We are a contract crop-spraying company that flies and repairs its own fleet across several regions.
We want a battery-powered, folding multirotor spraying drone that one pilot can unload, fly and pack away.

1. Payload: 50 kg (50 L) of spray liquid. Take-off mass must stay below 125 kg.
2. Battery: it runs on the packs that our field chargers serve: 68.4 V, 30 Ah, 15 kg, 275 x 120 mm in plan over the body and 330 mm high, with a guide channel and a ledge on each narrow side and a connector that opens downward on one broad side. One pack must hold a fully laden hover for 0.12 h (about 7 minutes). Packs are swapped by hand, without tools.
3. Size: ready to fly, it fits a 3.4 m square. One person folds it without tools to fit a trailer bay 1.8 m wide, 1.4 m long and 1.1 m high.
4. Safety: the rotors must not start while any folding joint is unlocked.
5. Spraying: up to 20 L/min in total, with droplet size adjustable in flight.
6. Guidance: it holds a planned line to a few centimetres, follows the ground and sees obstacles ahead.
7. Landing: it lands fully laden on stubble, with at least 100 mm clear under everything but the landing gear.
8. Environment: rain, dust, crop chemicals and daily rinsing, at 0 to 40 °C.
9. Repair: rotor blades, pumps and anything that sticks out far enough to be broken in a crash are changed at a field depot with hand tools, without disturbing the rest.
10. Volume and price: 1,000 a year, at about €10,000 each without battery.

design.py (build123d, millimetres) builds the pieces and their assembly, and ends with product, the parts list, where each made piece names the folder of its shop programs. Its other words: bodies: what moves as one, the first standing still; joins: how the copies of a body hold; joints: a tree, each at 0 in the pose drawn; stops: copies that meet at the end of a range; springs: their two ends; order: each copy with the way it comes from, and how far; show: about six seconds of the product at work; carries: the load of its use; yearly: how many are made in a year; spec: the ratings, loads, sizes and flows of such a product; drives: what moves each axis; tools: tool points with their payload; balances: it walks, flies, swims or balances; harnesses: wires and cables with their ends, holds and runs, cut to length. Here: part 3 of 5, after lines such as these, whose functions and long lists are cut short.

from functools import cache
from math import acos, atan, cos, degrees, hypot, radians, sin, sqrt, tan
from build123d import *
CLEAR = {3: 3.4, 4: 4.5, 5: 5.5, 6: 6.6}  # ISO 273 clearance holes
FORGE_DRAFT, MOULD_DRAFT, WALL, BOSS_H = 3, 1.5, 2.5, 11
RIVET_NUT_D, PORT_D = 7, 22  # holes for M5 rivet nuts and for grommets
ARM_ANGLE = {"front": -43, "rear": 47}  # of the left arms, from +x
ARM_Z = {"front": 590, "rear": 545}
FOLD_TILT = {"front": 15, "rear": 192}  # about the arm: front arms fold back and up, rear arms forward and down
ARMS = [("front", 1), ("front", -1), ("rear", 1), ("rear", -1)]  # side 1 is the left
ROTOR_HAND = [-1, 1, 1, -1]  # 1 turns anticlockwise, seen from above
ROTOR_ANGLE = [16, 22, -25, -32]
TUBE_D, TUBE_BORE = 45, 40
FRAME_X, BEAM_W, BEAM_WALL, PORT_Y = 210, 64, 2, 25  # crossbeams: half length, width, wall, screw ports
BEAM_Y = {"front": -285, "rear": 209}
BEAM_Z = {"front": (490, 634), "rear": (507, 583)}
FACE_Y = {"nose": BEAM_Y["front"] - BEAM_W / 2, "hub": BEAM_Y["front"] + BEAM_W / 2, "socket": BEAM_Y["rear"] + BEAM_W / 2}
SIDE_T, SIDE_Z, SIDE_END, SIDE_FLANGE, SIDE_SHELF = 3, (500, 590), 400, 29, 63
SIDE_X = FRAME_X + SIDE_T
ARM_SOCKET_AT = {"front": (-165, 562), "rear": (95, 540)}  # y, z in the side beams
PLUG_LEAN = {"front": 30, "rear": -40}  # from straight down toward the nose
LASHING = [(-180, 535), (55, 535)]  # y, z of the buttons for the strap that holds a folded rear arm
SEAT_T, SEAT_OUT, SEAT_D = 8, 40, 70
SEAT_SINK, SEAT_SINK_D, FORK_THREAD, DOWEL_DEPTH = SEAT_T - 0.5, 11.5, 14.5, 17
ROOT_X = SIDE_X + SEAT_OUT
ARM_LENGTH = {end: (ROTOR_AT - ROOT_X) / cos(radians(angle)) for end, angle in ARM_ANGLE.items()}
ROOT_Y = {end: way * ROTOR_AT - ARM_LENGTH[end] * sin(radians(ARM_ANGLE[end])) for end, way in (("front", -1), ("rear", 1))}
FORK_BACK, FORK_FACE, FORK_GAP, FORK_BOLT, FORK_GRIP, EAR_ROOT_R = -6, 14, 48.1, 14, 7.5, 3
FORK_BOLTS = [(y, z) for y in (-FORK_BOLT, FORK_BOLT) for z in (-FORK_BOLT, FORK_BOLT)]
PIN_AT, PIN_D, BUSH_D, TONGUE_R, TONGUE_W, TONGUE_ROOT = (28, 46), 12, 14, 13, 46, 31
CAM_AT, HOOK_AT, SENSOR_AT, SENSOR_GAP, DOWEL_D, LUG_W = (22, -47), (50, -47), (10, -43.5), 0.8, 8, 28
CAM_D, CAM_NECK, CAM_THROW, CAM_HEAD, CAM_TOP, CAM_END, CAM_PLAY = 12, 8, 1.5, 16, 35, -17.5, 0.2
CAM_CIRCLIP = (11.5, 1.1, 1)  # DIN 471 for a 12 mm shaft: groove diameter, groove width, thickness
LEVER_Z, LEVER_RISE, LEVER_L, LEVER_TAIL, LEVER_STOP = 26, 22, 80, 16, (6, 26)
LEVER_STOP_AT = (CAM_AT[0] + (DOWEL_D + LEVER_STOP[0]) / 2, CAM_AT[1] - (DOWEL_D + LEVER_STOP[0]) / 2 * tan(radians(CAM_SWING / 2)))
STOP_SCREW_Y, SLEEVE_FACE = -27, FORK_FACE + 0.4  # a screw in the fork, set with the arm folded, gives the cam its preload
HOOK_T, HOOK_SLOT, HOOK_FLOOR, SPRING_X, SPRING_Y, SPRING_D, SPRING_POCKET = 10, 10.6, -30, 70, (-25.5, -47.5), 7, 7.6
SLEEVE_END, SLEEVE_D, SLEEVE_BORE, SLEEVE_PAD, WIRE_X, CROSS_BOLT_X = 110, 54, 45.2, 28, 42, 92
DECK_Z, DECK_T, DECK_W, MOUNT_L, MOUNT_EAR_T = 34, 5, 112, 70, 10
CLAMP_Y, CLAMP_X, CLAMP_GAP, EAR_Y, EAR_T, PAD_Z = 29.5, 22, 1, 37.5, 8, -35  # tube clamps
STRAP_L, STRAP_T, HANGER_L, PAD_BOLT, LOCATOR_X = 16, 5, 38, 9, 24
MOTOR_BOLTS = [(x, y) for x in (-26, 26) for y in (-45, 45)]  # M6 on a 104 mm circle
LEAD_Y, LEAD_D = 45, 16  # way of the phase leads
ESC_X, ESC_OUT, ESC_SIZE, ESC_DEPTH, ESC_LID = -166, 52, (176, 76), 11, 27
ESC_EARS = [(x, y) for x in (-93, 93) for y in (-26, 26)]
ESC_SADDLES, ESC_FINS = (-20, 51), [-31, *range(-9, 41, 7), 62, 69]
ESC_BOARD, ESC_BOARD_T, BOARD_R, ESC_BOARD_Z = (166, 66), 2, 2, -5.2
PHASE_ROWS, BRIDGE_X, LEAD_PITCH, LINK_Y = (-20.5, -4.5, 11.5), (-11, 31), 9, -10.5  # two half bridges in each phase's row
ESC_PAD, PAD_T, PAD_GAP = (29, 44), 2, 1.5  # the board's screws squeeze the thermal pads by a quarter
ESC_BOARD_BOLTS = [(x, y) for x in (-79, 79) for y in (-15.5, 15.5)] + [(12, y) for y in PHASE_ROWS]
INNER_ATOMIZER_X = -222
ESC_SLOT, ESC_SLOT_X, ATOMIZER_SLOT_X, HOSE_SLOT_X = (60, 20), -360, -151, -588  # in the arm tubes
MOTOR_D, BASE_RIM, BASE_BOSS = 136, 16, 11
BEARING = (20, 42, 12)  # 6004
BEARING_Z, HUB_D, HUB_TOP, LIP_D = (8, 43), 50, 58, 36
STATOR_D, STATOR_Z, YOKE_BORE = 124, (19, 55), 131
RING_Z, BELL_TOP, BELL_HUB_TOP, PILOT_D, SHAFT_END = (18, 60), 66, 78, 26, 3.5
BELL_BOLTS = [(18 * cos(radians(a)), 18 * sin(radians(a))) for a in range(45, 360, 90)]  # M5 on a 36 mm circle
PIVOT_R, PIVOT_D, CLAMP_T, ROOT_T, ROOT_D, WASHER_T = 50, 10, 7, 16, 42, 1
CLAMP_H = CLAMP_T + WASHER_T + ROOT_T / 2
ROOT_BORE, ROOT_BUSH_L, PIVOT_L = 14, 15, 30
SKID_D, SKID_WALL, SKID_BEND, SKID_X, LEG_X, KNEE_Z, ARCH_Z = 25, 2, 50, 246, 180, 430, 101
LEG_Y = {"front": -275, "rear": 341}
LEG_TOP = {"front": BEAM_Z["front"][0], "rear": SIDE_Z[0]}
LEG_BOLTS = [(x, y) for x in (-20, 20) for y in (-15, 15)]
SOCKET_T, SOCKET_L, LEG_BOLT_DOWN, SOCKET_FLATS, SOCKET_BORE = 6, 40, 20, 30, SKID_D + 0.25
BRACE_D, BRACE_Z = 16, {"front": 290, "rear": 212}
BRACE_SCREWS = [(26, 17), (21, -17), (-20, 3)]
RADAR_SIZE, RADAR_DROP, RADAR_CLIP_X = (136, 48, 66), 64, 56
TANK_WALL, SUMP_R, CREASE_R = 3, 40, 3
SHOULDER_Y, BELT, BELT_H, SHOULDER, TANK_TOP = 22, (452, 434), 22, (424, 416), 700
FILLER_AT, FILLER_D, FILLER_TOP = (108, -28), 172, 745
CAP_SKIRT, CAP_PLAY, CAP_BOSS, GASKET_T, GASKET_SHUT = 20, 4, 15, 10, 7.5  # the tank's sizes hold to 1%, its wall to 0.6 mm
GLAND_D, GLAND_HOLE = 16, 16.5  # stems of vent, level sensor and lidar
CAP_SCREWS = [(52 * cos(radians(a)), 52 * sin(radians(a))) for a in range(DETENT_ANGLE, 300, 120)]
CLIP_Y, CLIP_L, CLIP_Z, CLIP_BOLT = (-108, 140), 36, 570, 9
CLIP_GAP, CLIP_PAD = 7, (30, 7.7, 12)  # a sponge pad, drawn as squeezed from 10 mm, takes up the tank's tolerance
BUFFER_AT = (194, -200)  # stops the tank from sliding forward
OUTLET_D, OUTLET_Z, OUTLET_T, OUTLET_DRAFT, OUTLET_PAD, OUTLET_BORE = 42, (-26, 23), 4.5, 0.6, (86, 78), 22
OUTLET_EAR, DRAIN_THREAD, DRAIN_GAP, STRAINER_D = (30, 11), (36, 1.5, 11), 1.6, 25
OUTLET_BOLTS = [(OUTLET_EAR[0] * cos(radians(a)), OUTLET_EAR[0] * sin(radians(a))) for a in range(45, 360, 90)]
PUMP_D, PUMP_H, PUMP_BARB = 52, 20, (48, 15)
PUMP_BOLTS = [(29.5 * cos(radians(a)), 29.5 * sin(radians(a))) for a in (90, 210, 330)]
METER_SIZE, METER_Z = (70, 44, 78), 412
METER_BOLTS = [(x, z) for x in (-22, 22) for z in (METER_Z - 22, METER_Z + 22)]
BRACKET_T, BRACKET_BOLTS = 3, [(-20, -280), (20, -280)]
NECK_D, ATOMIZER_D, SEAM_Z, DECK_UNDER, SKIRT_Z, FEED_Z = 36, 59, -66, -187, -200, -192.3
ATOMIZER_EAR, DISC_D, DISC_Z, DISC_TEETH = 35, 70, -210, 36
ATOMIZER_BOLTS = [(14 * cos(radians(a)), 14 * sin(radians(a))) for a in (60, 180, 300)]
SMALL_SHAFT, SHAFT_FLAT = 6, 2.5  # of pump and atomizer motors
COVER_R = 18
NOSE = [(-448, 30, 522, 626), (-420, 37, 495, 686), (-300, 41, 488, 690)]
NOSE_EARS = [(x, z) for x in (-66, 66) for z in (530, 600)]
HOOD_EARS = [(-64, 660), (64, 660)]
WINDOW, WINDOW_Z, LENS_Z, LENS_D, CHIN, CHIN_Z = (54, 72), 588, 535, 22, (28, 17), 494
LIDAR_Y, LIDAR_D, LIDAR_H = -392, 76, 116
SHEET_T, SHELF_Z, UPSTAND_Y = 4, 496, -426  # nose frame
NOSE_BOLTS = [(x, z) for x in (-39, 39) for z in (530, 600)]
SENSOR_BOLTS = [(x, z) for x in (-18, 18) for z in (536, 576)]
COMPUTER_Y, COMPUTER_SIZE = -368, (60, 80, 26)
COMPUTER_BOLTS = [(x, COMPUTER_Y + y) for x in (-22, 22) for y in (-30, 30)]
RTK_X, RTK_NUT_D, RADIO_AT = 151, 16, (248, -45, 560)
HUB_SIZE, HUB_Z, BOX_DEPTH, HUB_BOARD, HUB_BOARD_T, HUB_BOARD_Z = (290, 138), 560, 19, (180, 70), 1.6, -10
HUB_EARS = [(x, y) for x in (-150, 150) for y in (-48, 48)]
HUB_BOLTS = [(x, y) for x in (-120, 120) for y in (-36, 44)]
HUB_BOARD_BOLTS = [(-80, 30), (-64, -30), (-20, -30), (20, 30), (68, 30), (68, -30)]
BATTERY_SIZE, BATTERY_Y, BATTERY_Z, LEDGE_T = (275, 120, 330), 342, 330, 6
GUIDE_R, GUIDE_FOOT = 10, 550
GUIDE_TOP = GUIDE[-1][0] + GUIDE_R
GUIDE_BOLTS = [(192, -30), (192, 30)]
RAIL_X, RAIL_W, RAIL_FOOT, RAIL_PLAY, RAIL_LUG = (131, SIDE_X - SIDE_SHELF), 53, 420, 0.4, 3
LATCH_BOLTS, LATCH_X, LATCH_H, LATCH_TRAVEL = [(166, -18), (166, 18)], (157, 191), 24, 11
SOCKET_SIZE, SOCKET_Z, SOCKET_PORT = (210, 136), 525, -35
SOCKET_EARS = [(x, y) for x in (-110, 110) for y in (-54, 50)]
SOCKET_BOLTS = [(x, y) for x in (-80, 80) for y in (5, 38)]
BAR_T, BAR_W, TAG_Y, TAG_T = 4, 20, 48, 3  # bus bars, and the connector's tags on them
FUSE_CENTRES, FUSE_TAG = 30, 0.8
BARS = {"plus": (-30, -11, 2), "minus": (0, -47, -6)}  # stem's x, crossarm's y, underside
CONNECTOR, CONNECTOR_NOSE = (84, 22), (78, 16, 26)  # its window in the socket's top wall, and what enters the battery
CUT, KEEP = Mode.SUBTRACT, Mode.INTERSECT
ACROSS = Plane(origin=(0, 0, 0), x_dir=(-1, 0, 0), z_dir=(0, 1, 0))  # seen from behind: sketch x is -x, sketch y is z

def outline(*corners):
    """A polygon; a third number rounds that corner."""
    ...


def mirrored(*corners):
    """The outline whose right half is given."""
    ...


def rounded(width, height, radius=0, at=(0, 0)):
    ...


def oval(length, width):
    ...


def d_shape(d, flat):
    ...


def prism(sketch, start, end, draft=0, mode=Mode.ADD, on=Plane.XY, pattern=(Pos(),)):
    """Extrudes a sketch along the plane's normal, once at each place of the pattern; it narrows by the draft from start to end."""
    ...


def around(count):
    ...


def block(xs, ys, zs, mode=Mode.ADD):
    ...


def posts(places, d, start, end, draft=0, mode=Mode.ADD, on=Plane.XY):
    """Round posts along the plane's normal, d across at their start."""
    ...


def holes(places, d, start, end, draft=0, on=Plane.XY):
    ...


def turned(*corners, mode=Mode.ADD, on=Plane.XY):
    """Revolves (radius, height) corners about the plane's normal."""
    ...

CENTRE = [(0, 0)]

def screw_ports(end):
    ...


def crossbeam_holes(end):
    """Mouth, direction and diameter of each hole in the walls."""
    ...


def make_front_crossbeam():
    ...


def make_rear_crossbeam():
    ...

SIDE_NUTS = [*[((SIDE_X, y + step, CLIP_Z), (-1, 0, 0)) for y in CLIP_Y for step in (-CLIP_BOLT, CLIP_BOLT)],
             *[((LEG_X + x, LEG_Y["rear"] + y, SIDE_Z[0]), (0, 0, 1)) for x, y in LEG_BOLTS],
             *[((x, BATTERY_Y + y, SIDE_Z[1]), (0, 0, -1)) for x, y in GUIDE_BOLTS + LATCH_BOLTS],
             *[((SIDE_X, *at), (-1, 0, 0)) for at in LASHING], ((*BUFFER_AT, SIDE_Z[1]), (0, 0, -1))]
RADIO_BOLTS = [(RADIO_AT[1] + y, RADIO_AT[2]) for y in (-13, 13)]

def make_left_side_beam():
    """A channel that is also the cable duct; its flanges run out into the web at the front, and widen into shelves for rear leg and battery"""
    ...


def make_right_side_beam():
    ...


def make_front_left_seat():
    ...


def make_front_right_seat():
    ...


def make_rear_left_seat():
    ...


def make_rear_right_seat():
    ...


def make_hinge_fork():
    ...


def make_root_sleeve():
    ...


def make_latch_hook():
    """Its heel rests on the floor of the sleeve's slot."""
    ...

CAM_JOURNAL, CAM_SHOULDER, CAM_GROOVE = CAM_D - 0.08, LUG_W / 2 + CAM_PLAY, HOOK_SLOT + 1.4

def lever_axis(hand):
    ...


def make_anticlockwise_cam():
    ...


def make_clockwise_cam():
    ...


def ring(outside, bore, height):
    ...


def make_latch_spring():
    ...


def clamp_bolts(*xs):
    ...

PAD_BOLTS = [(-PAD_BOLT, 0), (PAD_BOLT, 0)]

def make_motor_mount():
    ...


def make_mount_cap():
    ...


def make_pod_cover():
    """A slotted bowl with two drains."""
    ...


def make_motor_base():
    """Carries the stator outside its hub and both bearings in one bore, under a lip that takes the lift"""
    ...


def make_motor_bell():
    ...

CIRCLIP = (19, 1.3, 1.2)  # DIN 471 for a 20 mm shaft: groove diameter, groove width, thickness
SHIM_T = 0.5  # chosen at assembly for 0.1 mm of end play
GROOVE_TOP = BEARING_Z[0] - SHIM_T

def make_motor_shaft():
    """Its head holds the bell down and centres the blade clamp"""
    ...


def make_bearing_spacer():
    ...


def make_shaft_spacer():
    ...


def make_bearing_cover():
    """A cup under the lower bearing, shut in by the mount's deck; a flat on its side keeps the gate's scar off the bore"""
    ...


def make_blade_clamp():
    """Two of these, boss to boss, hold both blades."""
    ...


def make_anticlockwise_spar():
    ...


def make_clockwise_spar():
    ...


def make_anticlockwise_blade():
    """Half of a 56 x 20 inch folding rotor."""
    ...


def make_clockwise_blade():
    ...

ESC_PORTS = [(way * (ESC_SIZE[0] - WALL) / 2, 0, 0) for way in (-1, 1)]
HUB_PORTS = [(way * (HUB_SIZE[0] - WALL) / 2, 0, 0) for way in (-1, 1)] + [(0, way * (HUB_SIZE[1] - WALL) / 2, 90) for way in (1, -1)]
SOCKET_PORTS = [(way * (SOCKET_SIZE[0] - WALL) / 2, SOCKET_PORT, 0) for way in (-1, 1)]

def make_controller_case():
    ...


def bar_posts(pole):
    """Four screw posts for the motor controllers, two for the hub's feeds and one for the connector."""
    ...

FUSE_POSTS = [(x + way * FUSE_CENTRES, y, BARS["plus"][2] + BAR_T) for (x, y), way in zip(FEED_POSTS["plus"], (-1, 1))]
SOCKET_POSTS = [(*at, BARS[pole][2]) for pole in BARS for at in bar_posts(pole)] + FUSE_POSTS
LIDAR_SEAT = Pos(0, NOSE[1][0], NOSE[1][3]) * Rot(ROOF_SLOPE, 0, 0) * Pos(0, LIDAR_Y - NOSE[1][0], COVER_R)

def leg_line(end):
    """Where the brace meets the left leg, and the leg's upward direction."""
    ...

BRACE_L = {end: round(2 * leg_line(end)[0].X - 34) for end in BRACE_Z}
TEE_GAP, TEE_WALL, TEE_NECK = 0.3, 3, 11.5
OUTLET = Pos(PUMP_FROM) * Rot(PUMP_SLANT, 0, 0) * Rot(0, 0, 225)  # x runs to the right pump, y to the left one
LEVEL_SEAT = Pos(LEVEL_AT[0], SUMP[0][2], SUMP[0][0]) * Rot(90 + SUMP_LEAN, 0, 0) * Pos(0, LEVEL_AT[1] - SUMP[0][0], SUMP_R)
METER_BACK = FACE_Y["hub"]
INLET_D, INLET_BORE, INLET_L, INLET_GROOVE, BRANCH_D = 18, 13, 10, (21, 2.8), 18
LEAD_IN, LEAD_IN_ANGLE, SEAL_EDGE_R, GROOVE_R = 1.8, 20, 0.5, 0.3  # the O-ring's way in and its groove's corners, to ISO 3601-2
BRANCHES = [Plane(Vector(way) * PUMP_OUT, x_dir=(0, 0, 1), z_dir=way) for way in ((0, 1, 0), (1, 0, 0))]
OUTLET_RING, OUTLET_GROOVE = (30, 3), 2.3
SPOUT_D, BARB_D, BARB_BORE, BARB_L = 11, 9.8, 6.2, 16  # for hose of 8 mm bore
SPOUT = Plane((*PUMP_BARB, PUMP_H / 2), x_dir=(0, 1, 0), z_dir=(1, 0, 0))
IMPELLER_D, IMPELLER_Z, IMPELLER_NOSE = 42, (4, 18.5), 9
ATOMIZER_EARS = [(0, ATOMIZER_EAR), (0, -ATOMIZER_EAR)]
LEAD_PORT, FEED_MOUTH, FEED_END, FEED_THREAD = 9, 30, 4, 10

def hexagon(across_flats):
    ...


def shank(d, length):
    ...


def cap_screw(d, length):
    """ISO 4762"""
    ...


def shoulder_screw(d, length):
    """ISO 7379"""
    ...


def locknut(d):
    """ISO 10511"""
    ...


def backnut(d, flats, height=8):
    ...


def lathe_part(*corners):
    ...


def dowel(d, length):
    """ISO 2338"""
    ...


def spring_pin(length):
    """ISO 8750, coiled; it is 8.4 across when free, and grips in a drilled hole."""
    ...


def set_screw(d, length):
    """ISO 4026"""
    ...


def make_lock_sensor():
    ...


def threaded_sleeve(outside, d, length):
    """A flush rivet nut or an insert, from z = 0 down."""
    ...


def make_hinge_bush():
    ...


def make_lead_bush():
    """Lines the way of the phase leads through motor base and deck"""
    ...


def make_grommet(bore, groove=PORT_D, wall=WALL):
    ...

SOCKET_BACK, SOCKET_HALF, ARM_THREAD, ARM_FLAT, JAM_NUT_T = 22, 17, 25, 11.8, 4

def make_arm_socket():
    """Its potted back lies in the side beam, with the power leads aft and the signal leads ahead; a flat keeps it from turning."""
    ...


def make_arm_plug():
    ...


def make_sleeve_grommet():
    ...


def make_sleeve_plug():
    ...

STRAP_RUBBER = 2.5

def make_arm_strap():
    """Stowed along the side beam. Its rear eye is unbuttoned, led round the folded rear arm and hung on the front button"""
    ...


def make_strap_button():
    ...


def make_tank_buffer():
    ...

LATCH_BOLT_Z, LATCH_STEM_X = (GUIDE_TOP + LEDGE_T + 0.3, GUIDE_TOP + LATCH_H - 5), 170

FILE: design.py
def make_latch_bolt():
    """The battery's ledge pushes it back by its bevel, and it snaps over the ledge when the connector is home."""
    tip, (low, high), top = LATCH_X[0] - LATCH_TRAVEL, LATCH_BOLT_Z, GUIDE_TOP + LATCH_H + 0.3
    with BuildPart() as p:
        prism(outline((tip, low), (LATCH_STEM_X + 5, low), (LATCH_STEM_X + 5, high), (tip + 10, high), (tip, low + 1.5)), -9, 9, on=Plane.XZ)
        block((LATCH_STEM_X - 3, LATCH_STEM_X + 3), (-4, 4), (high, top))
        prism(outline((LATCH_STEM_X - 8, top), (LATCH_STEM_X + 9, top), (LATCH_STEM_X + 7, top + 10, 2), (LATCH_STEM_X - 8, top + 3, 2)), -11, 11, on=Plane.XZ)
    return p.part


PILLAR_L = GUIDE_TOP - SIDE_Z[1] - RAIL_LUG


def make_latch_pillar():
    with BuildPart() as p:
        turned(*shank(5, 12), (0, 0))
        prism(hexagon(8), 0, PILLAR_L)
        holes(CENTRE, 5, PILLAR_L - 12, PILLAR_L)
    return p.part


def controller_side(end, side):
    """The side of the arm, in its own y, that faces the centre plane."""
    return side if end == "rear" else -side


def arm_tube(end, side):
    """Rolled carbon tube, cut, drilled and slotted by its supplier."""
    root = -ARM_LENGTH[end] - FORK_BACK
    rolled = Plane.XY.rotated((side * FOLD_TILT[end], 0, 0))
    with BuildPart() as p:
        posts(CENTRE, TUBE_D, root + FORK_FACE + 1, MOUNT_L / 2, on=Plane.YZ)
        holes(CENTRE, TUBE_BORE, root, MOUNT_L / 2, on=Plane.YZ)
        holes([(root + WIRE_X, 0)], PORT_D, -30, 30, on=rolled)
        holes([(root + CROSS_BOLT_X, 0)], CLEAR[5], -30, 30, on=rolled)
        holes([(LOCATOR_X, 0)], 5.2, -30, 0)
        prism(oval(*ESC_SLOT), 0, 30 * controller_side(end, side), mode=CUT, on=ACROSS, pattern=[Pos(-ESC_SLOT_X, 0)])
        if end == "rear":
            for x, length in ((HOSE_SLOT_X, 70), (ATOMIZER_SLOT_X, 48)):
                prism(rounded(length, 14, 6.9, (x, 0)), -30, 0, mode=CUT)
    return p.part


def make_slot_grommet():
    """It keeps the motor's feed off the cut carbon, and is drawn as it bends to the tube"""
    length, width = ESC_SLOT
    with BuildPart() as wall:
        posts(CENTRE, TUBE_D, -length, length, on=Plane.YZ)
        holes(CENTRE, TUBE_BORE, -length, length, on=Plane.YZ)
        prism(oval(length, width), 0, 30, mode=CUT)
    with BuildPart() as p:
        posts(CENTRE, TUBE_D + 2.4, -length, length, on=Plane.YZ)
        holes(CENTRE, TUBE_BORE - 2.4, -length, length, on=Plane.YZ)
        prism(oval(length + 4, width + 4), 0, 30, mode=KEEP)
        prism(oval(length - 3, width - 3), 0, 30, mode=CUT)
        add(wall.part, mode=CUT)
    return p.part


def make_stator():
    """36 wound teeth on a light carrier."""
    low, high = STATOR_Z
    with BuildPart() as p:
        posts(CENTRE, 84, low, high)
        prism(rounded(17.5, 7, at=(50, 0)), low - 5, high + 5, pattern=around(36))
        prism(rounded(3.4, 8.6, at=(STATOR_D / 2 - 1.85, 0)), low, high, pattern=around(36))
        holes(CENTRE, HUB_D + 0.04, low, high)
        holes([(32 * cos(radians(a)), 32 * sin(radians(a))) for a in range(0, 360, 30)], 9, low, high)
    return p.part


def make_magnet_ring():
    """42 magnets in a steel yoke."""
    with BuildPart() as p:
        posts(CENTRE, MOTOR_D, *RING_Z)
        holes(CENTRE, YOKE_BORE + 0.04, *RING_Z)
        prism(rounded(3.2, 7.6, at=(STATOR_D / 2 + 2.1, 0)), *STATOR_Z, pattern=around(42))
    return p.part


def circlip(outside, groove, _, thickness):
    with BuildPart() as p:
        add(ring(outside, groove, thickness))
        block((0, 15), (-1.5, 1.5), (0, thickness), CUT)
    return p.part


def make_thermal_pad():
    with BuildPart() as p:
        prism(rounded(*ESC_PAD, 2), 0, PAD_T)
    return p.part


def o_ring(bore, cord):
    with BuildPart() as p:
        Torus((bore + cord) / 2, cord / 2)
    return p.part


GROOVE_DEPTH = 1.15


def face_groove(bore, z):
    """Corners of a groove that squeezes a 1.5 mm cord by 23%."""
    inner, outer = bore / 2 - 0.35, bore / 2 + 1.85
    return (inner, z), (inner, z + GROOVE_DEPTH), (outer, z + GROOVE_DEPTH), (outer, z)


ATOMIZER_MOTOR_Z = (DECK_UNDER + 3, DECK_UNDER + 65)


def make_atomizer_motor():
    low, high = ATOMIZER_MOTOR_Z
    with BuildPart() as p:
        turned((3.05, DECK_UNDER), (7, DECK_UNDER), (7, low), *face_groove(35, low), (21, low), (21, high, 3), (0, high), (0, low + 40), (3.05, low + 40))
        holes(ATOMIZER_BOLTS, 3, low, low + 7)
    return p.part


def make_atomizer_shaft():
    with BuildPart() as p:
        posts(CENTRE, SMALL_SHAFT, DISC_Z + 15, ATOMIZER_MOTOR_Z[0] + 39.9)
        prism(d_shape(SMALL_SHAFT, SHAFT_FLAT), DISC_Z + 2, DISC_Z + 15)
        holes(CENTRE, 3, DISC_Z + 2, DISC_Z + 10)
    return p.part


VALVE_X, VALVE_LEAN, VALVE_H, VALVE_PAIR, VALVE_STEM = 41, 16, 34, 11, (8, 28)
HOSE_D, HOSE_GRIP = 12, 18  # push-in sockets to ISO 14743


def inlet_valve(ports):
    """A diaphragm valve that opens at 0.5 bar, with one or two hose sockets."""
    leaning = Plane((VALVE_X, 0, FEED_Z)).rotated((0, VALVE_LEAN, 0))
    with BuildPart() as p:
        posts([(0, FEED_Z)], FEED_THREAD, VALVE_STEM[0], VALVE_X, on=Plane.YZ)
        posts([(0, FEED_Z)], 14, VALVE_STEM[1], VALVE_X + 11, on=Plane.YZ)
        posts(ports, 20, -5, VALVE_H, on=leaning)
        holes([(0, FEED_Z)], 5.5, VALVE_STEM[0], VALVE_X, on=Plane.YZ)
        holes([(-VALVE_X, FEED_Z)], 6, ports[0][1] - 1, ports[-1][1] + 1, on=ACROSS)
        holes(ports, 8, -2, VALVE_H, on=leaning)
        holes(ports, HOSE_D + 0.1, VALVE_H - HOSE_GRIP, VALVE_H, on=leaning)
    return p.part


PUMP_END = 88


def make_pump_motor():
    with BuildPart() as p:
        turned((3.05, PUMP_H), *face_groove(47.5, PUMP_H), (27, PUMP_H), (27, PUMP_H + 4), (22, PUMP_H + 4), (22, PUMP_END - 30),
               (24.5, PUMP_END - 27), (24.5, PUMP_END, 6), (0, PUMP_END), (0, 60), (3.05, 60))
        posts(PUMP_BOLTS, 7.6, PUMP_H, PUMP_H + 4)
        holes(PUMP_BOLTS, CLEAR[4], PUMP_H, PUMP_H + 4)
    return p.part


def make_pump_shaft():
    with BuildPart() as p:
        posts(CENTRE, SMALL_SHAFT, IMPELLER_Z[1] + 1, 59.9)
        prism(d_shape(SMALL_SHAFT, SHAFT_FLAT), IMPELLER_NOSE + 2, IMPELLER_Z[1] + 1)
        holes(CENTRE, 3, IMPELLER_NOSE + 2, IMPELLER_NOSE + 10)
    return p.part


def make_hose_clamp():
    """It is drawn with the wall of the hose that it squeezes on the barbs"""
    with BuildPart() as p:
        add(ring(BARB_D + 4, BARB_D, 7))
        prism(rounded(4, 5, 1, (BARB_D / 2 + 3, 0)), 0, 7)
    return p.part


DRAIN_TOP = OUTLET_Z[0] + DRAIN_THREAD[2]


def make_strainer():
    """A cage; its mesh is left out"""
    with BuildPart() as p:
        posts(CENTRE, STRAINER_D, DRAIN_TOP, OUTLET_Z[1] - 0.2)
        holes(CENTRE, STRAINER_D - 4, DRAIN_TOP, OUTLET_Z[1])
        prism(rounded(8, 8.5, at=(STRAINER_D / 2, 0)), DRAIN_TOP + 3, OUTLET_Z[1] - OUTLET_T, mode=CUT, pattern=around(6))
    return p.part


def make_drain_cock():
    d, face = DRAIN_THREAD[0], OUTLET_Z[0] - DRAIN_GAP
    with BuildPart() as p:
        turned((5, DRAIN_TOP), (d / 2 - 1, DRAIN_TOP), (d / 2, DRAIN_TOP - 1), (d / 2, face), (22, face), (22, face - 3), (10, face - 3), (10, face - 20, 2), (6.5, face - 20),
               (6, face - 26), (5, face - 26), (5, face - 16), (0, face - 16), (0, face - 10), (5, face - 10))
        prism(rounded(10, 4, 1.5, (16, 0)), face - 3, face - 8, pattern=around(4))
        posts([(0, face - 14)], 8, 6, 13, on=Plane.YZ.rotated((0, 0, 225)))
        prism(rounded(20, 4, 1.5, (0, face - 14)), 13, 21, on=Plane.YZ.rotated((0, 0, 225)))
    return p.part


METER_Y = METER_BACK + METER_SIZE[1] / 2
METER_IN, METER_OUT = (19, METER_Z - METER_SIZE[2] / 2 - 14), (METER_SIZE[0] / 2 + 14, METER_Z - 8)  # x, z of the hose sockets' mouths


def make_flow_meter():
    with BuildPart() as p:
        prism(rounded(METER_SIZE[0], METER_SIZE[2], 10, (0, METER_Z)), METER_BACK, METER_BACK + METER_SIZE[1], on=ACROSS)
        fillet(p.edges().group_by(Axis.Y)[-1], 5)
        for side in (1, -1):
            posts([(side * METER_IN[0], METER_Y)], 22, METER_IN[1], METER_Z)
            posts([(METER_Y, METER_OUT[1])], 20, 0, side * METER_OUT[0], on=Plane.YZ)
        for side in (1, -1):
            holes([(side * METER_IN[0], METER_Y)], 7.5, METER_IN[1], METER_OUT[1])
            holes([(METER_Y, METER_OUT[1])], 8, side * 12, side * METER_OUT[0], on=Plane.YZ)
            holes([(side * METER_IN[0], METER_Y)], HOSE_D + 0.1, METER_IN[1], METER_IN[1] + HOSE_GRIP)
            holes([(METER_Y, METER_OUT[1])], HOSE_D + 0.1, side * (METER_OUT[0] - HOSE_GRIP), side * METER_OUT[0], on=Plane.YZ)
        holes(METER_BOLTS, 4, METER_BACK, METER_BACK + 11, on=ACROSS)
    return p.part


def make_level_sensor():
    """Pushed in from outside, it spreads its bush behind the tank's wall."""
    return lathe_part((0, -22), (GLAND_D / 2, -16), (GLAND_D / 2, 0), (13, 0), (13, 8, 2), (0, 8))


def make_sensor_bush():
    bore, r = GLAND_D / 2 - 0.3, PORT_D / 2 + 0.3
    return lathe_part((bore, -9), (r - 0.8, -9), (r + 0.7, -TANK_WALL), (r, -TANK_WALL), (r, 0), (14, 0), (14, 2), (bore, 2))


def make_cap_vent():
    return lathe_part((2, -9), (GLAND_D / 2, -9), (GLAND_D / 2, 3), (21, 3), (21, 15), (26, 16), (26, 21, 3), (0, 23), (0, 12), (2, 12))


def make_battery():
    """A ribbed case with side channels, ledges, a handle and its connector under its brow."""
    width, depth, height = BATTERY_SIZE
    top, half, brow = BATTERY_Z + height - 26, width / 2, SOCKET_Z + SOCKET_SIZE[1] / 2 + 5
    mouth = rounded(CONNECTOR_NOSE[0] + 0.4, CONNECTOR_NOSE[1] + 0.4, 4, (0, FACE_Y["socket"] + BOX_DEPTH - BATTERY_Y))
    with BuildPart() as p:
        prism(rounded(width, depth, 12), BATTERY_Z, top)
        fillet(p.edges().group_by(Axis.Z)[0] + p.edges().group_by(Axis.Z)[-1], 8)
        prism(rounded(124, 50, 6, (0, FACE_Y["socket"] + 29 - BATTERY_Y)), brow, top - 4)
        prism(mirrored((125, top - 6), (115, top + 26, 14)), -14, 14, on=ACROSS)
        prism(mirrored((100, top), (96, top + 15, 6)), -14, 14, mode=CUT, on=ACROSS)
        prism(rounded(2 * (half - RAIL_X[0] + RAIL_PLAY), RAIL_W + RAIL_PLAY, at=(half, 0)), BATTERY_Z, GUIDE_TOP, mode=CUT, pattern=around(2))
        prism(rounded(36, 70, 5, (half, 0)), GUIDE_TOP, GUIDE_TOP + LEDGE_T, pattern=around(2))
        grooves = [Pos(x, y) for x in range(-112, 113, 16) for y in (-depth / 2, depth / 2)] + [Pos(x, y) for x in (-half, half) for y in (-39, 39)]
        prism(rounded(6, 6), BATTERY_Z + 20, GUIDE_FOOT, mode=CUT, pattern=grooves)
        posts([(-90, top - 34)], 18, depth / 2 - 2, depth / 2 + 2, on=ACROSS)
        prism(mouth, brow, brow + CONNECTOR_NOSE[2] - 3, mode=CUT)
        prism(mouth, brow + 3, brow, -35, CUT)
    return p.part


COMPUTER_TOP = SHELF_Z + SHEET_T + COMPUTER_SIZE[2]
COMPUTER_SOCKETS = {"hub": (0, 0), "lidar": (-18, -12), "sensors": (18, 0), "left RTK": (8, -30), "right RTK": (-8, -30), "left radio": (23, -30), "right radio": (-23, -30)}


def make_flight_computer():
    width, length, height = COMPUTER_SIZE
    with BuildPart() as p:
        prism(rounded(width, length, 5), -height, -5)
        prism(rounded(2, 28, at=(0, 24)), -5, 0, pattern=[Pos(x, 0) for x in range(-25, 26, 5)])
        posts(COMPUTER_SOCKETS.values(), 11, -5, 0)
        holes([(x, y - COMPUTER_Y) for x, y in COMPUTER_BOLTS], 4, -height, 11 - height)
    return p.part


def make_front_sensors():
    tip = NOSE[0][0] - COVER_R
    with BuildPart() as p:
        prism(rounded(60, 106, 8, (0, 573)), UPSTAND_Y, tip + 6, on=ACROSS)
        prism(rounded(WINDOW[0] - 1, WINDOW[1] - 1, 7.5, (0, WINDOW_Z)), tip + 6, tip - 2, on=ACROSS)
        fillet(p.edges().group_by(Axis.Y)[0], 1.9)
        posts([(0, LENS_Z)], LENS_D - 1, tip + 6, tip - 8, on=ACROSS)
        prism(rounded(*CHIN, 4, (0, CHIN_Z)), UPSTAND_Y - 1, tip + 4, on=ACROSS)
        block((-8, 8), (UPSTAND_Y - 1, UPSTAND_Y - 12), (CHIN_Z, LENS_Z))
        holes([(0, CHIN_Z)], 12, tip + 4, tip + 6, 45, ACROSS)
        holes([(0, LENS_Z)], LENS_D - 5, tip - 8, tip - 6, 45, ACROSS)
        holes(SENSOR_BOLTS, 4, UPSTAND_Y, UPSTAND_Y - 11, on=ACROSS)
    return p.part


LIDAR_STEM, LIDAR_WASHER = 15, (50, 17, 3)


def make_lidar():
    r = LIDAR_D / 2
    return lathe_part((0, -LIDAR_STEM), (GLAND_D / 2, -LIDAR_STEM), (GLAND_D / 2, 0), (r, 0), (r, 26), (r - 1, 27), (r - 2.5, LIDAR_H, 30), (0, LIDAR_H))


def make_rtk_antenna():
    """The SMA plug on its lead passes the M12 nut."""
    return lathe_part((0, -16), (6, -16), (6, 0), (24, 0), (24, 8), (22.5, 10), (21.5, 52, 4), (0, 52))


RADIO_JACK = 8  # its SMA socket stands through the side beam


def make_radio_antenna():
    """Its foot lies against the side beam, toward -x."""
    foot = SIDE_X - RADIO_AT[0]
    with BuildPart() as p:
        turned((0, -10), (18, -10, 2), (17, 74, 4), (0, 74))
        prism(rounded(34, 18, 4), foot, 0, on=Plane.YZ)
        posts(CENTRE, 6.4, foot, foot - RADIO_JACK, on=Plane.YZ)
        holes([(y - RADIO_AT[1], 0) for y, _ in RADIO_BOLTS], 4, foot, foot + 11, on=Plane.YZ)
    return p.part


CLIP_EYE = 20  # of the P-clips, under the brace


def make_terrain_radar():
    """Its origin is the middle of the brace that it hangs from."""
    width, depth, height = RADAR_SIZE
    with BuildPart() as p:
        with Locations((0, 0, -RADAR_DROP)):
            Box(width, depth, height)
        fillet(p.edges(), 15)
        for x in (-RADAR_CLIP_X, RADAR_CLIP_X):
            prism(rounded(12, 32, 4, (x, -CLIP_EYE - 9)), -1, -11, on=ACROSS)
            holes([(x, -CLIP_EYE)], 5, -1, -11, on=ACROSS)
    return p.part


def make_p_clip():
    with BuildPart() as p:
        posts(CENTRE, BRACE_D + 4, -6, 6, on=Plane.YZ)
        prism(rounded(12, CLIP_EYE + 6, 3, (0, -CLIP_EYE / 2 - 3)), -1, 1, on=ACROSS)
        holes(CENTRE, BRACE_D, -6, 6, on=Plane.YZ)
        holes([(0, -CLIP_EYE)], CLEAR[5], -1, 1, on=ACROSS)
    return p.part


# ---------------------------------------------------------------- where each copy stands

FLIP, SIDES = Rot(180, 0, 0), (1, -1)


def facing(at, way):
    return Plane(at, z_dir=way).location


def pattern(frames, points, z, turn=Pos()):
    return [frame * Pos(x, y, z) * turn for frame in frames for x, y in points]


def above(frames, z, turn=Pos()):
    return pattern(frames, CENTRE, z, turn)


def point(frame, x=0, y=0, z=0):
    return [round(v, 3) for v in (frame * Pos(x, y, z)).position]


def heading(frame, x=0, y=0, z=1):
    return [round(v, 6) for v in (frame * Pos(x, y, z)).position - frame.position]


AZIMUTH = [90 + side * (ARM_ANGLE[end] - 90) for end, side in ARMS]
PODS = [Pos(side * ROOT_X, ROOT_Y[end], ARM_Z[end]) * Rot(0, 0, a) * Pos(ARM_LENGTH[end], 0) for (end, side), a in zip(ARMS, AZIMUTH)]

HINGES = [pod * Pos(-ARM_LENGTH[end] - FORK_BACK, 0) * Rot(90 + side * (FOLD_TILT[end] - 90), 0, 0) for (end, side), pod in zip(ARMS, PODS)]
INNER = [controller_side(*arm) for arm in ARMS]
CONTROLLERS = [pod * Pos(ESC_X, s * ESC_OUT) * Rot(-90 * s, 0, 0) for pod, s in zip(PODS, INNER)]
HANGERS = [pod * Pos(INNER_ATOMIZER_X, 0) for pod in PODS[2:]]
STRAPS = pattern(CONTROLLERS, [(x, 0) for x in ESC_SADDLES], -ESC_OUT, FLIP) + HANGERS
MOTORS = above(PODS, DECK_Z)
ROTORS = [Pos(motor.position) * Rot(0, 0, angle) for motor, angle in zip(MOTORS, ROTOR_ANGLE)]
PIVOTS = [rotor * half * Pos(PIVOT_R, 0, BELL_HUB_TOP + CLAMP_H) for rotor in ROTORS for half in around(2)]
ATOMIZERS = [at for pod, hanger in zip(PODS[2:], HANGERS) for at in (hanger * Pos(0, 0, PAD_Z), pod * Pos(0, 0, PAD_Z - WALL) * Rot(0, 0, 180))]
PUMPS = [OUTLET * on.location for on in BRANCHES]
LEGS = [Pos(side * LEG_X, LEG_Y[end], LEG_TOP[end]) * Rot(0, 0, 90 - 90 * side) for end, side in ARMS]
HUB = Pos(0, FACE_Y["hub"] + BOX_DEPTH, HUB_Z) * ACROSS.location
SOCKET = Pos(0, FACE_Y["socket"] + BOX_DEPTH, SOCKET_Z) * ACROSS.location
BEHIND = [ACROSS.location]
GUIDES = [Pos(0, BATTERY_Y) * half for half in around(2)]
CLIPS = [Pos(side * SIDE_X, y, CLIP_Z) * Rot(0, 0, -90 * side) for side in SIDES for y in CLIP_Y]
CAP = Pos(*FILLER_AT, FILLER_TOP + GASKET_SHUT)
RADAR = Pos(0, leg_line("rear")[0].Y, BRACE_Z["rear"])


def on_hinges(at, z):
    """On each hinge, z above its middle plane and facing away from it."""
    ups = [z if heading(hinge)[2] > 0 else -z for hinge in HINGES]
    return [hinge * Pos(*at, up) * (Pos() if up > 0 else FLIP) for hinge, up in zip(HINGES, ups)]


def tee_place(end, side):
    at, up = (Vector(side * v.X, v.Y, v.Z) for v in leg_line(end))
    return Plane(at, x_dir=(-side, 0, 0), z_dir=Vector(-side, 0, 0).cross(up)).location


def in_ports(frames, ports):
    return [frame * Pos(x, y) * Rot(0, 0, angle) * Rot(0, 90, 0) for frame in frames for x, y, angle in ports]


def wall_holes(d):
    return [facing(Vector(at) + (0, BEAM_Y[end], 0), -Vector(way)) for end in BEAM_Y for at, way, size in crossbeam_holes(end) if size == d]


TEES = [tee_place(*arm) for arm in ARMS]
ARM_SOCKETS = [Plane((side * FRAME_X, *ARM_SOCKET_AT[end]), x_dir=(0, 1, 0), z_dir=(side, 0, 0)).location for end, side in ARMS]
CAMS, CAM_HAND = above(on_hinges(CAM_AT, CAM_TOP), -CAM_TOP), [1 if heading(hinge)[2] > 0 else -1 for hinge in HINGES]  # 1 shuts anticlockwise, seen from above
BAR_POSTS = [SOCKET * Pos(at) for at in SOCKET_POSTS]
TERMINALS = {**{(pole, n): SOCKET * Pos(*at, BARS[pole][2] + BAR_T + FUSE_TAG * (pole == "plus" and n > 3)) for pole in BARS for n, at in enumerate(bar_posts(pole)[:-1])},
             **{("fuse", n): SOCKET * Pos(at) * Pos(0, 0, FUSE_TAG) for n, at in enumerate(FUSE_POSTS)}}

PLACES = {
    "Front crossbeam": [Pos(0, BEAM_Y["front"])],
    "Rear crossbeam": [Pos(0, BEAM_Y["rear"])],
    "Rivet nut": wall_holes(RIVET_NUT_D) + [facing((side * x, y, z), (-side * way[0], 0, -way[2])) for side in SIDES for (x, y, z), way in SIDE_NUTS],
    "Antenna rivet nut": wall_holes(RTK_NUT_D),
    **{f"{end.title()} {'left' if side > 0 else 'right'} seat": [Pos(side * SIDE_X, ROOT_Y[end], ARM_Z[end])] for end, side in ARMS},
    "Seat screw, thread lock": [facing((side * (SIDE_X + SEAT_SINK), BEAM_Y[end] + y, z), (side, 0, 0)) for end, side in ARMS for y, z in screw_ports(end)],
    "Frame grommet": above(wall_holes(PORT_D), -BEAM_WALL / 2),
    "Arm socket": ARM_SOCKETS,
    "Socket nut": above(ARM_SOCKETS, SIDE_T),
    "Arm plug": [at * Rot(0, 0, -side * (90 + PLUG_LEAN[end])) for at, (end, side) in zip(ARM_SOCKETS, ARMS)],
    "Arm strap": [Pos(SIDE_X, 0), Pos(-SIDE_X - STRAP_RUBBER, 0)],
    "Strap button, thread lock": [facing((side * SIDE_X, *at), (side, 0, 0)) for side in SIDES for at in LASHING],
    "Tank buffer, thread lock": [Pos(side * BUFFER_AT[0], BUFFER_AT[1], SIDE_Z[1]) for side in SIDES],
    "Hinge fork": HINGES,
    "Fork dowel": [hinge * Rot(0, 90, 0) * Pos(0, 0, FORK_BACK - 16.5) for hinge in HINGES],
    "Fork screw, thread lock": pattern([hinge * Plane.YZ.location for hinge in HINGES], FORK_BOLTS, FORK_BACK + FORK_GRIP),
    "Clamp cam CCW": [at for at, hand in zip(CAMS, CAM_HAND) if hand > 0],
    "Clamp cam CW": [at for at, hand in zip(CAMS, CAM_HAND) if hand < 0],
    "Cam lever": [at * lever_axis(hand).offset(-LEVER_TAIL).location for at, hand in zip(CAMS, CAM_HAND)],
    "Lever stop pin": on_hinges(LEVER_STOP_AT, CAM_GROOVE / 2),
    "Cam circlip": above(CAMS, -CAM_SHOULDER - CAM_CIRCLIP[1]),
    "Stop screw": pattern([hinge * Plane.YZ.location for hinge in HINGES], [(STOP_SCREW_Y, 0)], SLEEVE_FACE),
    "Lock sensor": on_hinges(SENSOR_AT, -HOOK_T / 2 - SENSOR_GAP),
    "Hinge pin": on_hinges(PIN_AT, SEAT_D / 2),
    "Hinge nut": on_hinges(PIN_AT, -SEAT_D / 2),
    "Root sleeve": HINGES,
    "Hinge bush": [hinge * Pos(PIN_AT) * turn * Pos(0, 0, TONGUE_W / 2) for hinge in HINGES for turn in (Pos(), FLIP)],
    "Latch hook": above(HINGES, -HOOK_T / 2),
    "Hook pin": pattern(HINGES, [HOOK_AT], -LUG_W / 2),
    "Latch spring": pattern(HINGES, [(SPRING_X, SPRING_Y[0])], 0, Rot(90, 0, 0)),
    "Sleeve bolt": on_hinges((CROSS_BOLT_X, 0), SLEEVE_PAD),
    "Sleeve nut": on_hinges((CROSS_BOLT_X, 0), -SLEEVE_PAD),
    "Bolt sleeve": pattern(HINGES, [(CROSS_BOLT_X, 0)], (1 - TUBE_BORE) / 2),
    "Sleeve grommet": on_hinges((WIRE_X, 0), -SLEEVE_PAD),
    "Sleeve plug": on_hinges((WIRE_X, 0), SLEEVE_PAD),
    "Slot grommet": [pod * Pos(ESC_SLOT_X, 0) * Rot(-90 * s, 0, 0) for pod, s in zip(PODS, INNER)],
    **{f"{end.title()} {'left' if side > 0 else 'right'} arm tube": [pod] for (end, side), pod in zip(ARMS, PODS)},
    "Motor mount": PODS,
    "Mount cap": PODS,
    "Mount screw, thread lock": pattern(PODS, clamp_bolts(-CLAMP_X, CLAMP_X), -CLAMP_GAP - EAR_T, FLIP),
    "Locating screw, thread lock": pattern(PODS, [(LOCATOR_X, 0)], PAD_Z + 0.5, FLIP),
    "Pod cover": PODS,
    "Pod screw": pattern(PODS[:2], PAD_BOLTS, PAD_Z - WALL, FLIP),
    "Motor base": MOTORS,
    "Motor screw, thread lock": pattern(MOTORS, MOTOR_BOLTS, -DECK_T, FLIP),
    "Lead bush": [motor * Pos(0, s * LEAD_Y) for motor, s in zip(MOTORS, INNER)],
    "Motor stator": MOTORS,
    "Bearing outer ring": [motor * Pos(0, 0, z) for motor in MOTORS for z in BEARING_Z],
    "Bearing inner ring": [motor * Pos(0, 0, z) for motor in MOTORS for z in BEARING_Z],
    "Bearing spacer": above(MOTORS, BEARING_Z[0] + BEARING[2]),
    "Shaft spacer": above(MOTORS, BEARING_Z[0] + BEARING[2]),
    "Bearing cover": MOTORS,
    "Motor bell": ROTORS,
    "Magnet ring": ROTORS,
    "Motor shaft": ROTORS,
    "Shim": above(ROTORS, GROOVE_TOP),
    "Circlip": above(ROTORS, GROOVE_TOP - CIRCLIP[2]),
    "Blade clamp": [rotor * Pos(0, 0, BELL_HUB_TOP) * half for rotor in ROTORS for half in (Pos(), Pos(0, 0, 2 * CLAMP_H) * FLIP)],
    "Clamp screw, thread lock": pattern(ROTORS, BELL_BOLTS, BELL_HUB_TOP + 2 * CLAMP_H),
    "Propeller blade CCW": [at for k, at in enumerate(PIVOTS) if ROTOR_HAND[k // 2] > 0],
    "Propeller blade CW": [at for k, at in enumerate(PIVOTS) if ROTOR_HAND[k // 2] < 0],
    "Blade spar CCW": [at for k, at in enumerate(PIVOTS) if ROTOR_HAND[k // 2] > 0],
    "Blade spar CW": [at for k, at in enumerate(PIVOTS) if ROTOR_HAND[k // 2] < 0],
    "Root bush": above(PIVOTS, -ROOT_BUSH_L / 2),
    "Friction washer": [at * Pos(0, 0, z) for at in PIVOTS for z in (-ROOT_T / 2 - WASHER_T, ROOT_T / 2)],
    "Pivot bolt": above(PIVOTS, CLAMP_H),
    "Pivot nut": above(PIVOTS, -CLAMP_H, FLIP),
    "Controller case": CONTROLLERS,
    "Thermal pad": pattern(CONTROLLERS, [(x, PHASE_ROWS[1]) for x in BRIDGE_X], ESC_BOARD_Z - PAD_GAP),
    "Controller board": above(CONTROLLERS, ESC_BOARD_Z),
    "Controller board screw, thread lock": pattern(CONTROLLERS, ESC_BOARD_BOLTS, ESC_BOARD_Z + ESC_BOARD_T),
    "Supply seal": pattern(CONTROLLERS, [ESC_PORTS[0][:2]], 0, Plane.YZ.location),
    "Phase seal": pattern(CONTROLLERS, [ESC_PORTS[1][:2]], 0, Plane.YZ.location),
    "Controller lid": above(CONTROLLERS, 0, FLIP),
    "Controller lid screw": pattern(CONTROLLERS, ESC_EARS, 3),
    "Tube strap": STRAPS,
    "Strap screw, thread lock": pattern(STRAPS, clamp_bolts(0), CLAMP_GAP + STRAP_T),
    "Atomizer hanger": HANGERS,
    "Atomizer neck": ATOMIZERS,
    "Neck plate": above(ATOMIZERS, -WALL - SHEET_T),
    "Neck screw": pattern(ATOMIZERS, PAD_BOLTS, -WALL - SHEET_T, FLIP),
    "Atomizer body": ATOMIZERS,
    "Atomizer O-ring": above(ATOMIZERS, ATOMIZER_MOTOR_Z[0] + GROOVE_DEPTH / 2),
    "Atomizer screw": pattern(ATOMIZERS, ATOMIZER_EARS, SEAM_Z - 3, FLIP),
    "Atomizer grommet": in_ports(above(ATOMIZERS, SEAM_Z), [(ATOMIZER_D / 2 - 1.5, 0, 0)]),
    "Atomizer motor": ATOMIZERS,
    "Atomizer shaft": ATOMIZERS,
    "Atomizer motor screw": pattern(ATOMIZERS, ATOMIZER_BOLTS, DECK_UNDER, FLIP),
    "Atomizer disc": ATOMIZERS,
    "Disc screw, thread lock": above(ATOMIZERS, DISC_Z, FLIP),
    "Twin inlet valve": ATOMIZERS[::2],
    "Inlet valve": ATOMIZERS[1::2],
    "Leg socket": LEGS,
    "Leg socket screw, thread lock": pattern(LEGS, LEG_BOLTS, -SOCKET_T, FLIP),
    "Skid bolt": pattern(LEGS, [(SOCKET_FLATS / 2, 0)], -LEG_BOLT_DOWN, Rot(0, 90, 0)),
    "Skid nut": pattern(LEGS, [(-SOCKET_FLATS / 2, 0)], -LEG_BOLT_DOWN, Rot(0, -90, 0)),
    **{f"{end.title()} brace": [facing((-BRACE_L[end] / 2, leg_line(end)[0].Y, BRACE_Z[end]), (1, 0, 0))] for end in BRACE_Z},
    "Brace clamp": TEES,
    "Brace clamp cap": TEES,
    "Brace screw": pattern(TEES, BRACE_SCREWS, TEE_GAP + TEE_WALL),
    "Terrain radar": [RADAR],
    "Radar clip": [RADAR * Pos(side * RADAR_CLIP_X, 0) for side in SIDES],
    "Radar screw, thread lock": [RADAR * facing((side * RADAR_CLIP_X, 1, -CLIP_EYE), (0, 1, 0)) for side in SIDES],
    "Tank cap": [CAP],
    "Cap gasket": above([CAP], -GASKET_T),
    "Cap vent": [CAP],
    "Bayonet ring": [CAP],
    "Bayonet screw": pattern([CAP], CAP_SCREWS, -CAP_BOSS - 3, FLIP),
    "Tank clip": CLIPS,
    "Clip pad": pattern(CLIPS, [(0, BELT[0] / 2 - SIDE_X + CLIP_GAP - CLIP_PAD[1] / 2)], SIDE_Z[1] + BELT_H / 2 - CLIP_Z),
    "Tank clip screw, thread lock": pattern([clip * ACROSS.location for clip in CLIPS], [(-CLIP_BOLT, 0), (CLIP_BOLT, 0)], 3),
    "Level sensor": above([LEVEL_SEAT], 2),
    "Sensor bush": [LEVEL_SEAT],
    "Backnut": [CAP * FLIP],
    "Tank outlet": [OUTLET],
    "Outlet rivet nut": pattern([OUTLET], OUTLET_BOLTS, OUTLET_Z[1], FLIP),
    "Outlet screw": pattern([OUTLET], OUTLET_BOLTS, OUTLET_Z[1] - OUTLET_T, FLIP),
    "Outlet O-ring": above([OUTLET], OUTLET_Z[1] - OUTLET_GROOVE / 2),
    "Suction strainer": [OUTLET],
    "Drain washer": above([OUTLET], OUTLET_Z[0] - DRAIN_GAP),
    "Drain cock": [OUTLET],
    "Pump casing": PUMPS,
    "Pump impeller": PUMPS,
    "Impeller screw, thread lock": above(PUMPS, IMPELLER_NOSE, FLIP),
    "Hose clamp": [pump * SPOUT.location * Pos(0, 0, -11) for pump in PUMPS],
    "Pump motor": PUMPS,
    "Pump shaft": PUMPS,
    "Pump O-ring": above(PUMPS, PUMP_H + GROOVE_DEPTH / 2),
    "Inlet O-ring": above(PUMPS, -LEAD_IN - INLET_GROOVE[1] / 2),
    "Pump screw": pattern(PUMPS, PUMP_BOLTS, PUMP_H + 4),
    "Pump nut": [pump * Pos(x, y, abs(x) * tan(radians(OUTLET_DRAFT)) - OUTLET_T) * FLIP for pump in PUMPS for x, y in PUMP_BOLTS],
    "Meter screw": pattern(BEHIND, METER_BOLTS, METER_BACK - BRACKET_T, FLIP),
    "Meter bracket screw, thread lock": pattern([Pos()], BRACKET_BOLTS, BEAM_Z["front"][0] - BRACKET_T, FLIP),
    "Nose frame screw, thread lock": pattern(BEHIND, NOSE_BOLTS, FACE_Y["nose"] - SHEET_T, FLIP),
    "Nose cover screw": pattern(BEHIND, NOSE_EARS, FACE_Y["nose"] - 3, FLIP),
    "Hood screw": pattern(BEHIND, HOOD_EARS, FACE_Y["nose"] + 3),
    "Flight computer": [Pos(0, COMPUTER_Y, COMPUTER_TOP)],
    "Computer screw, thread lock": pattern([Pos()], COMPUTER_BOLTS, SHELF_Z, FLIP),
    "Sensor screw, thread lock": pattern(BEHIND, SENSOR_BOLTS, UPSTAND_Y + SHEET_T),
    "Lidar": [LIDAR_SEAT],
    "Lidar washer": above([LIDAR_SEAT], -WALL, FLIP),
    "Lidar nut": above([LIDAR_SEAT], -WALL - LIDAR_WASHER[2], FLIP),
    "RTK antenna": wall_holes(RTK_NUT_D),
    "Radio antenna": [Pos(side * RADIO_AT[0], *RADIO_AT[1:]) * Rot(0, 0, 90 - 90 * side) for side in SIDES],
    "Radio screw": [facing((side * FRAME_X, *at), (-side, 0, 0)) for side in SIDES for at in RADIO_BOLTS],
    "Hub box": [HUB],
    "Hub lid": [HUB * Rot(0, 180, 0)],
    "Hub board": above([HUB], HUB_BOARD_Z),
    "Hub board screw": pattern([HUB], HUB_BOARD_BOLTS, HUB_BOARD_Z + HUB_BOARD_T),
    "Socket housing": [SOCKET],
    "Socket lid": [SOCKET * Rot(0, 180, 0)],
    "Box screw": pattern([HUB], HUB_BOLTS, WALL - BOX_DEPTH) + pattern([SOCKET], SOCKET_BOLTS, WALL - BOX_DEPTH),
    "Box lid screw": pattern([HUB], HUB_EARS, 3) + pattern([SOCKET], SOCKET_EARS, 3),
    "Hub grommet": in_ports([HUB], HUB_PORTS[:2]),
    "Small hub grommet": in_ports([HUB], HUB_PORTS[2:]),
    "Socket grommet": in_ports([SOCKET], SOCKET_PORTS),
    **{f"{pole.title()} bus bar": above([SOCKET], BARS[pole][2]) for pole in BARS},
    "Terminal insert": BAR_POSTS,
    "Hub fuse": BAR_POSTS[-2:-1],
    "Computer fuse": [BAR_POSTS[-1] * Rot(0, 0, 180)],
    "Battery connector": [SOCKET],
    "Connector screw": [SOCKET * Pos(stem, TAG_Y, under + BAR_T + TAG_T) for stem, _, under in BARS.values()],
    "Terminal screw": list(TERMINALS.values()),
    "Battery": [Pos(0, BATTERY_Y)],
    "Battery guide": GUIDES,
    "Guide screw": pattern(GUIDES, GUIDE_BOLTS, SIDE_Z[1] + WALL),
    "Battery rail": GUIDES,
    "Latch pillar": pattern(GUIDES, LATCH_BOLTS, GUIDE_TOP - PILLAR_L),
    "Battery latch": GUIDES,
    "Battery latch bolt": GUIDES,
    "Battery latch screw": pattern(GUIDES, LATCH_BOLTS, GUIDE_TOP + 3),
}


def placed(name, piece):
    """Every copy of a piece; one that has no place listed is drawn in the aircraft's own frame."""
    return [at * piece for at in PLACES.get(name, [Pos()])]


if __name__ == "__main__":
    assembly = Compound(children=[
        *placed("Front crossbeam", make_front_crossbeam()),  # Front crossbeam
        *placed("Rear crossbeam", make_rear_crossbeam()),  # Rear crossbeam
        *placed("Left side beam", make_left_side_beam()),  # Left side beam
        *placed("Right side beam", make_right_side_beam()),  # Right side beam
        *placed("Rivet nut", threaded_sleeve(RIVET_NUT_D, 5, 10)),  # Rivet nut
        *placed("Antenna rivet nut", threaded_sleeve(RTK_NUT_D, 12, 15)),  # Antenna rivet nut
        *placed("Front left seat", make_front_left_seat()),  # Front left seat
        *placed("Front right seat", make_front_right_seat()),  # Front right seat
        *placed("Rear left seat", make_rear_left_seat()),  # Rear left seat
        *placed("Rear right seat", make_rear_right_seat()),  # Rear right seat
        *placed("Seat screw, thread lock", cap_screw(6, 25)),  # Seat screw, thread lock
        *placed("Frame grommet", make_grommet(12, wall=BEAM_WALL)),  # Frame grommet
        *placed("Arm socket", make_arm_socket()),  # Arm socket
        *placed("Socket nut", backnut(ARM_THREAD, 30, JAM_NUT_T)),  # Socket nut
        *placed("Arm plug", make_arm_plug()),  # Arm plug
        *placed("Arm strap", make_arm_strap()),  # Arm strap
        *placed("Strap button, thread lock", make_strap_button()),  # Strap button, thread lock
        *placed("Tank buffer, thread lock", make_tank_buffer()),  # Tank buffer, thread lock
        *placed("Hinge fork", make_hinge_fork()),  # Hinge fork
        *placed("Fork dowel", dowel(DOWEL_D, 28)),  # Fork dowel
        *placed("Fork screw, thread lock", cap_screw(6, 20)),  # Fork screw, thread lock
        *placed("Clamp cam CCW", make_anticlockwise_cam()),  # Clamp cam CCW
        *placed("Clamp cam CW", make_clockwise_cam()),  # Clamp cam CW
        *placed("Cam lever", spring_pin(LEVER_L)),  # Cam lever
        *placed("Lever stop pin", dowel(*LEVER_STOP)),  # Lever stop pin
        *placed("Cam circlip", circlip(15.5, *CAM_CIRCLIP)),  # Cam circlip
        *placed("Stop screw", set_screw(8, 16)),  # Stop screw
        *placed("Lock sensor", make_lock_sensor()),  # Lock sensor
        *placed("Hinge pin", shoulder_screw(PIN_D, SEAT_D)),  # Hinge pin
        *placed("Hinge nut", locknut(10)),  # Hinge nut
        *placed("Root sleeve", make_root_sleeve()),  # Root sleeve
        *placed("Hinge bush", make_hinge_bush()),  # Hinge bush
        *placed("Latch hook", make_latch_hook()),  # Latch hook
        *placed("Hook pin", spring_pin(LUG_W)),  # Hook pin
        *placed("Latch spring", make_latch_spring()),  # Latch spring
        *placed("Sleeve bolt", cap_screw(5, 65)),  # Sleeve bolt
        *placed("Sleeve nut", locknut(5)),  # Sleeve nut
        *placed("Bolt sleeve", ring(8, 5.2, TUBE_BORE - 1)),  # Bolt sleeve
        *placed("Sleeve grommet", make_sleeve_grommet()),  # Sleeve grommet
        *placed("Sleeve plug", make_sleeve_plug()),  # Sleeve plug
        *placed("Slot grommet", make_slot_grommet()),  # Slot grommet
        *placed("Front left arm tube", arm_tube("front", 1)),  # Front left arm tube
        *placed("Front right arm tube", arm_tube("front", -1)),  # Front right arm tube
        *placed("Rear left arm tube", arm_tube("rear", 1)),  # Rear left arm tube
        *placed("Rear right arm tube", arm_tube("rear", -1)),  # Rear right arm tube
        *placed("Motor mount", make_motor_mount()),  # Motor mount
        *placed("Mount cap", make_mount_cap()),  # Mount cap
        *placed("Mount screw, thread lock", cap_screw(5, 20)),  # Mount screw, thread lock
        *placed("Locating screw, thread lock", set_screw(5, 16)),  # Locating screw, thread lock
        *placed("Pod cover", make_pod_cover()),  # Pod cover
        *placed("Pod screw", cap_screw(4, 12)),  # Pod screw
        *placed("Motor base", make_motor_base()),  # Motor base
        *placed("Motor screw, thread lock", cap_screw(6, 16)),  # Motor screw, thread lock
        *placed("Lead bush", make_lead_bush()),  # Lead bush
        *placed("Motor stator", make_stator()),  # Motor stator
        *placed("Bearing outer ring", ring(BEARING[1], 27.6, BEARING[2])),  # Bearing outer ring
        *placed("Bearing inner ring", ring(27, BEARING[0], BEARING[2])),  # Bearing inner ring
        *placed("Bearing spacer", make_bearing_spacer()),  # Bearing spacer
        *placed("Shaft spacer", make_shaft_spacer()),  # Shaft spacer
        *placed("Bearing cover", make_bearing_cover()),  # Bearing cover
        *placed("Motor bell", make_motor_bell()),  # Motor bell
        *placed("Magnet ring", make_magnet_ring()),  # Magnet ring
        *placed("Motor shaft", make_motor_shaft()),  # Motor shaft
        *placed("Shim", ring(26, BEARING[0] + 0.1, SHIM_T)),  # Shim
        *placed("Circlip", circlip(25, *CIRCLIP)),  # Circlip
        *placed("Blade clamp", make_blade_clamp()),  # Blade clamp
        *placed("Clamp screw, thread lock", cap_screw(5, 45)),  # Clamp screw, thread lock
        *placed("Propeller blade CCW", make_anticlockwise_blade()),  # Propeller blade CCW
        *placed("Propeller blade CW", make_clockwise_blade()),  # Propeller blade CW
        *placed("Blade spar CCW", make_anticlockwise_spar()),  # Blade spar CCW
        *placed("Blade spar CW", make_clockwise_spar()),  # Blade spar CW
        *placed("Root bush", ring(ROOT_BORE + 0.08, PIVOT_D + 0.05, ROOT_BUSH_L)),  # Root bush
        *placed("Friction washer", ring(38, PIVOT_D + 0.3, WASHER_T)),  # Friction washer
        *placed("Pivot bolt", shoulder_screw(PIVOT_D, PIVOT_L)),  # Pivot bolt
        *placed("Pivot nut", locknut(8)),  # Pivot nut
        *placed("Controller case", make_controller_case()),  # Controller case
        *placed("Thermal pad", make_thermal_pad()),  # Thermal pad
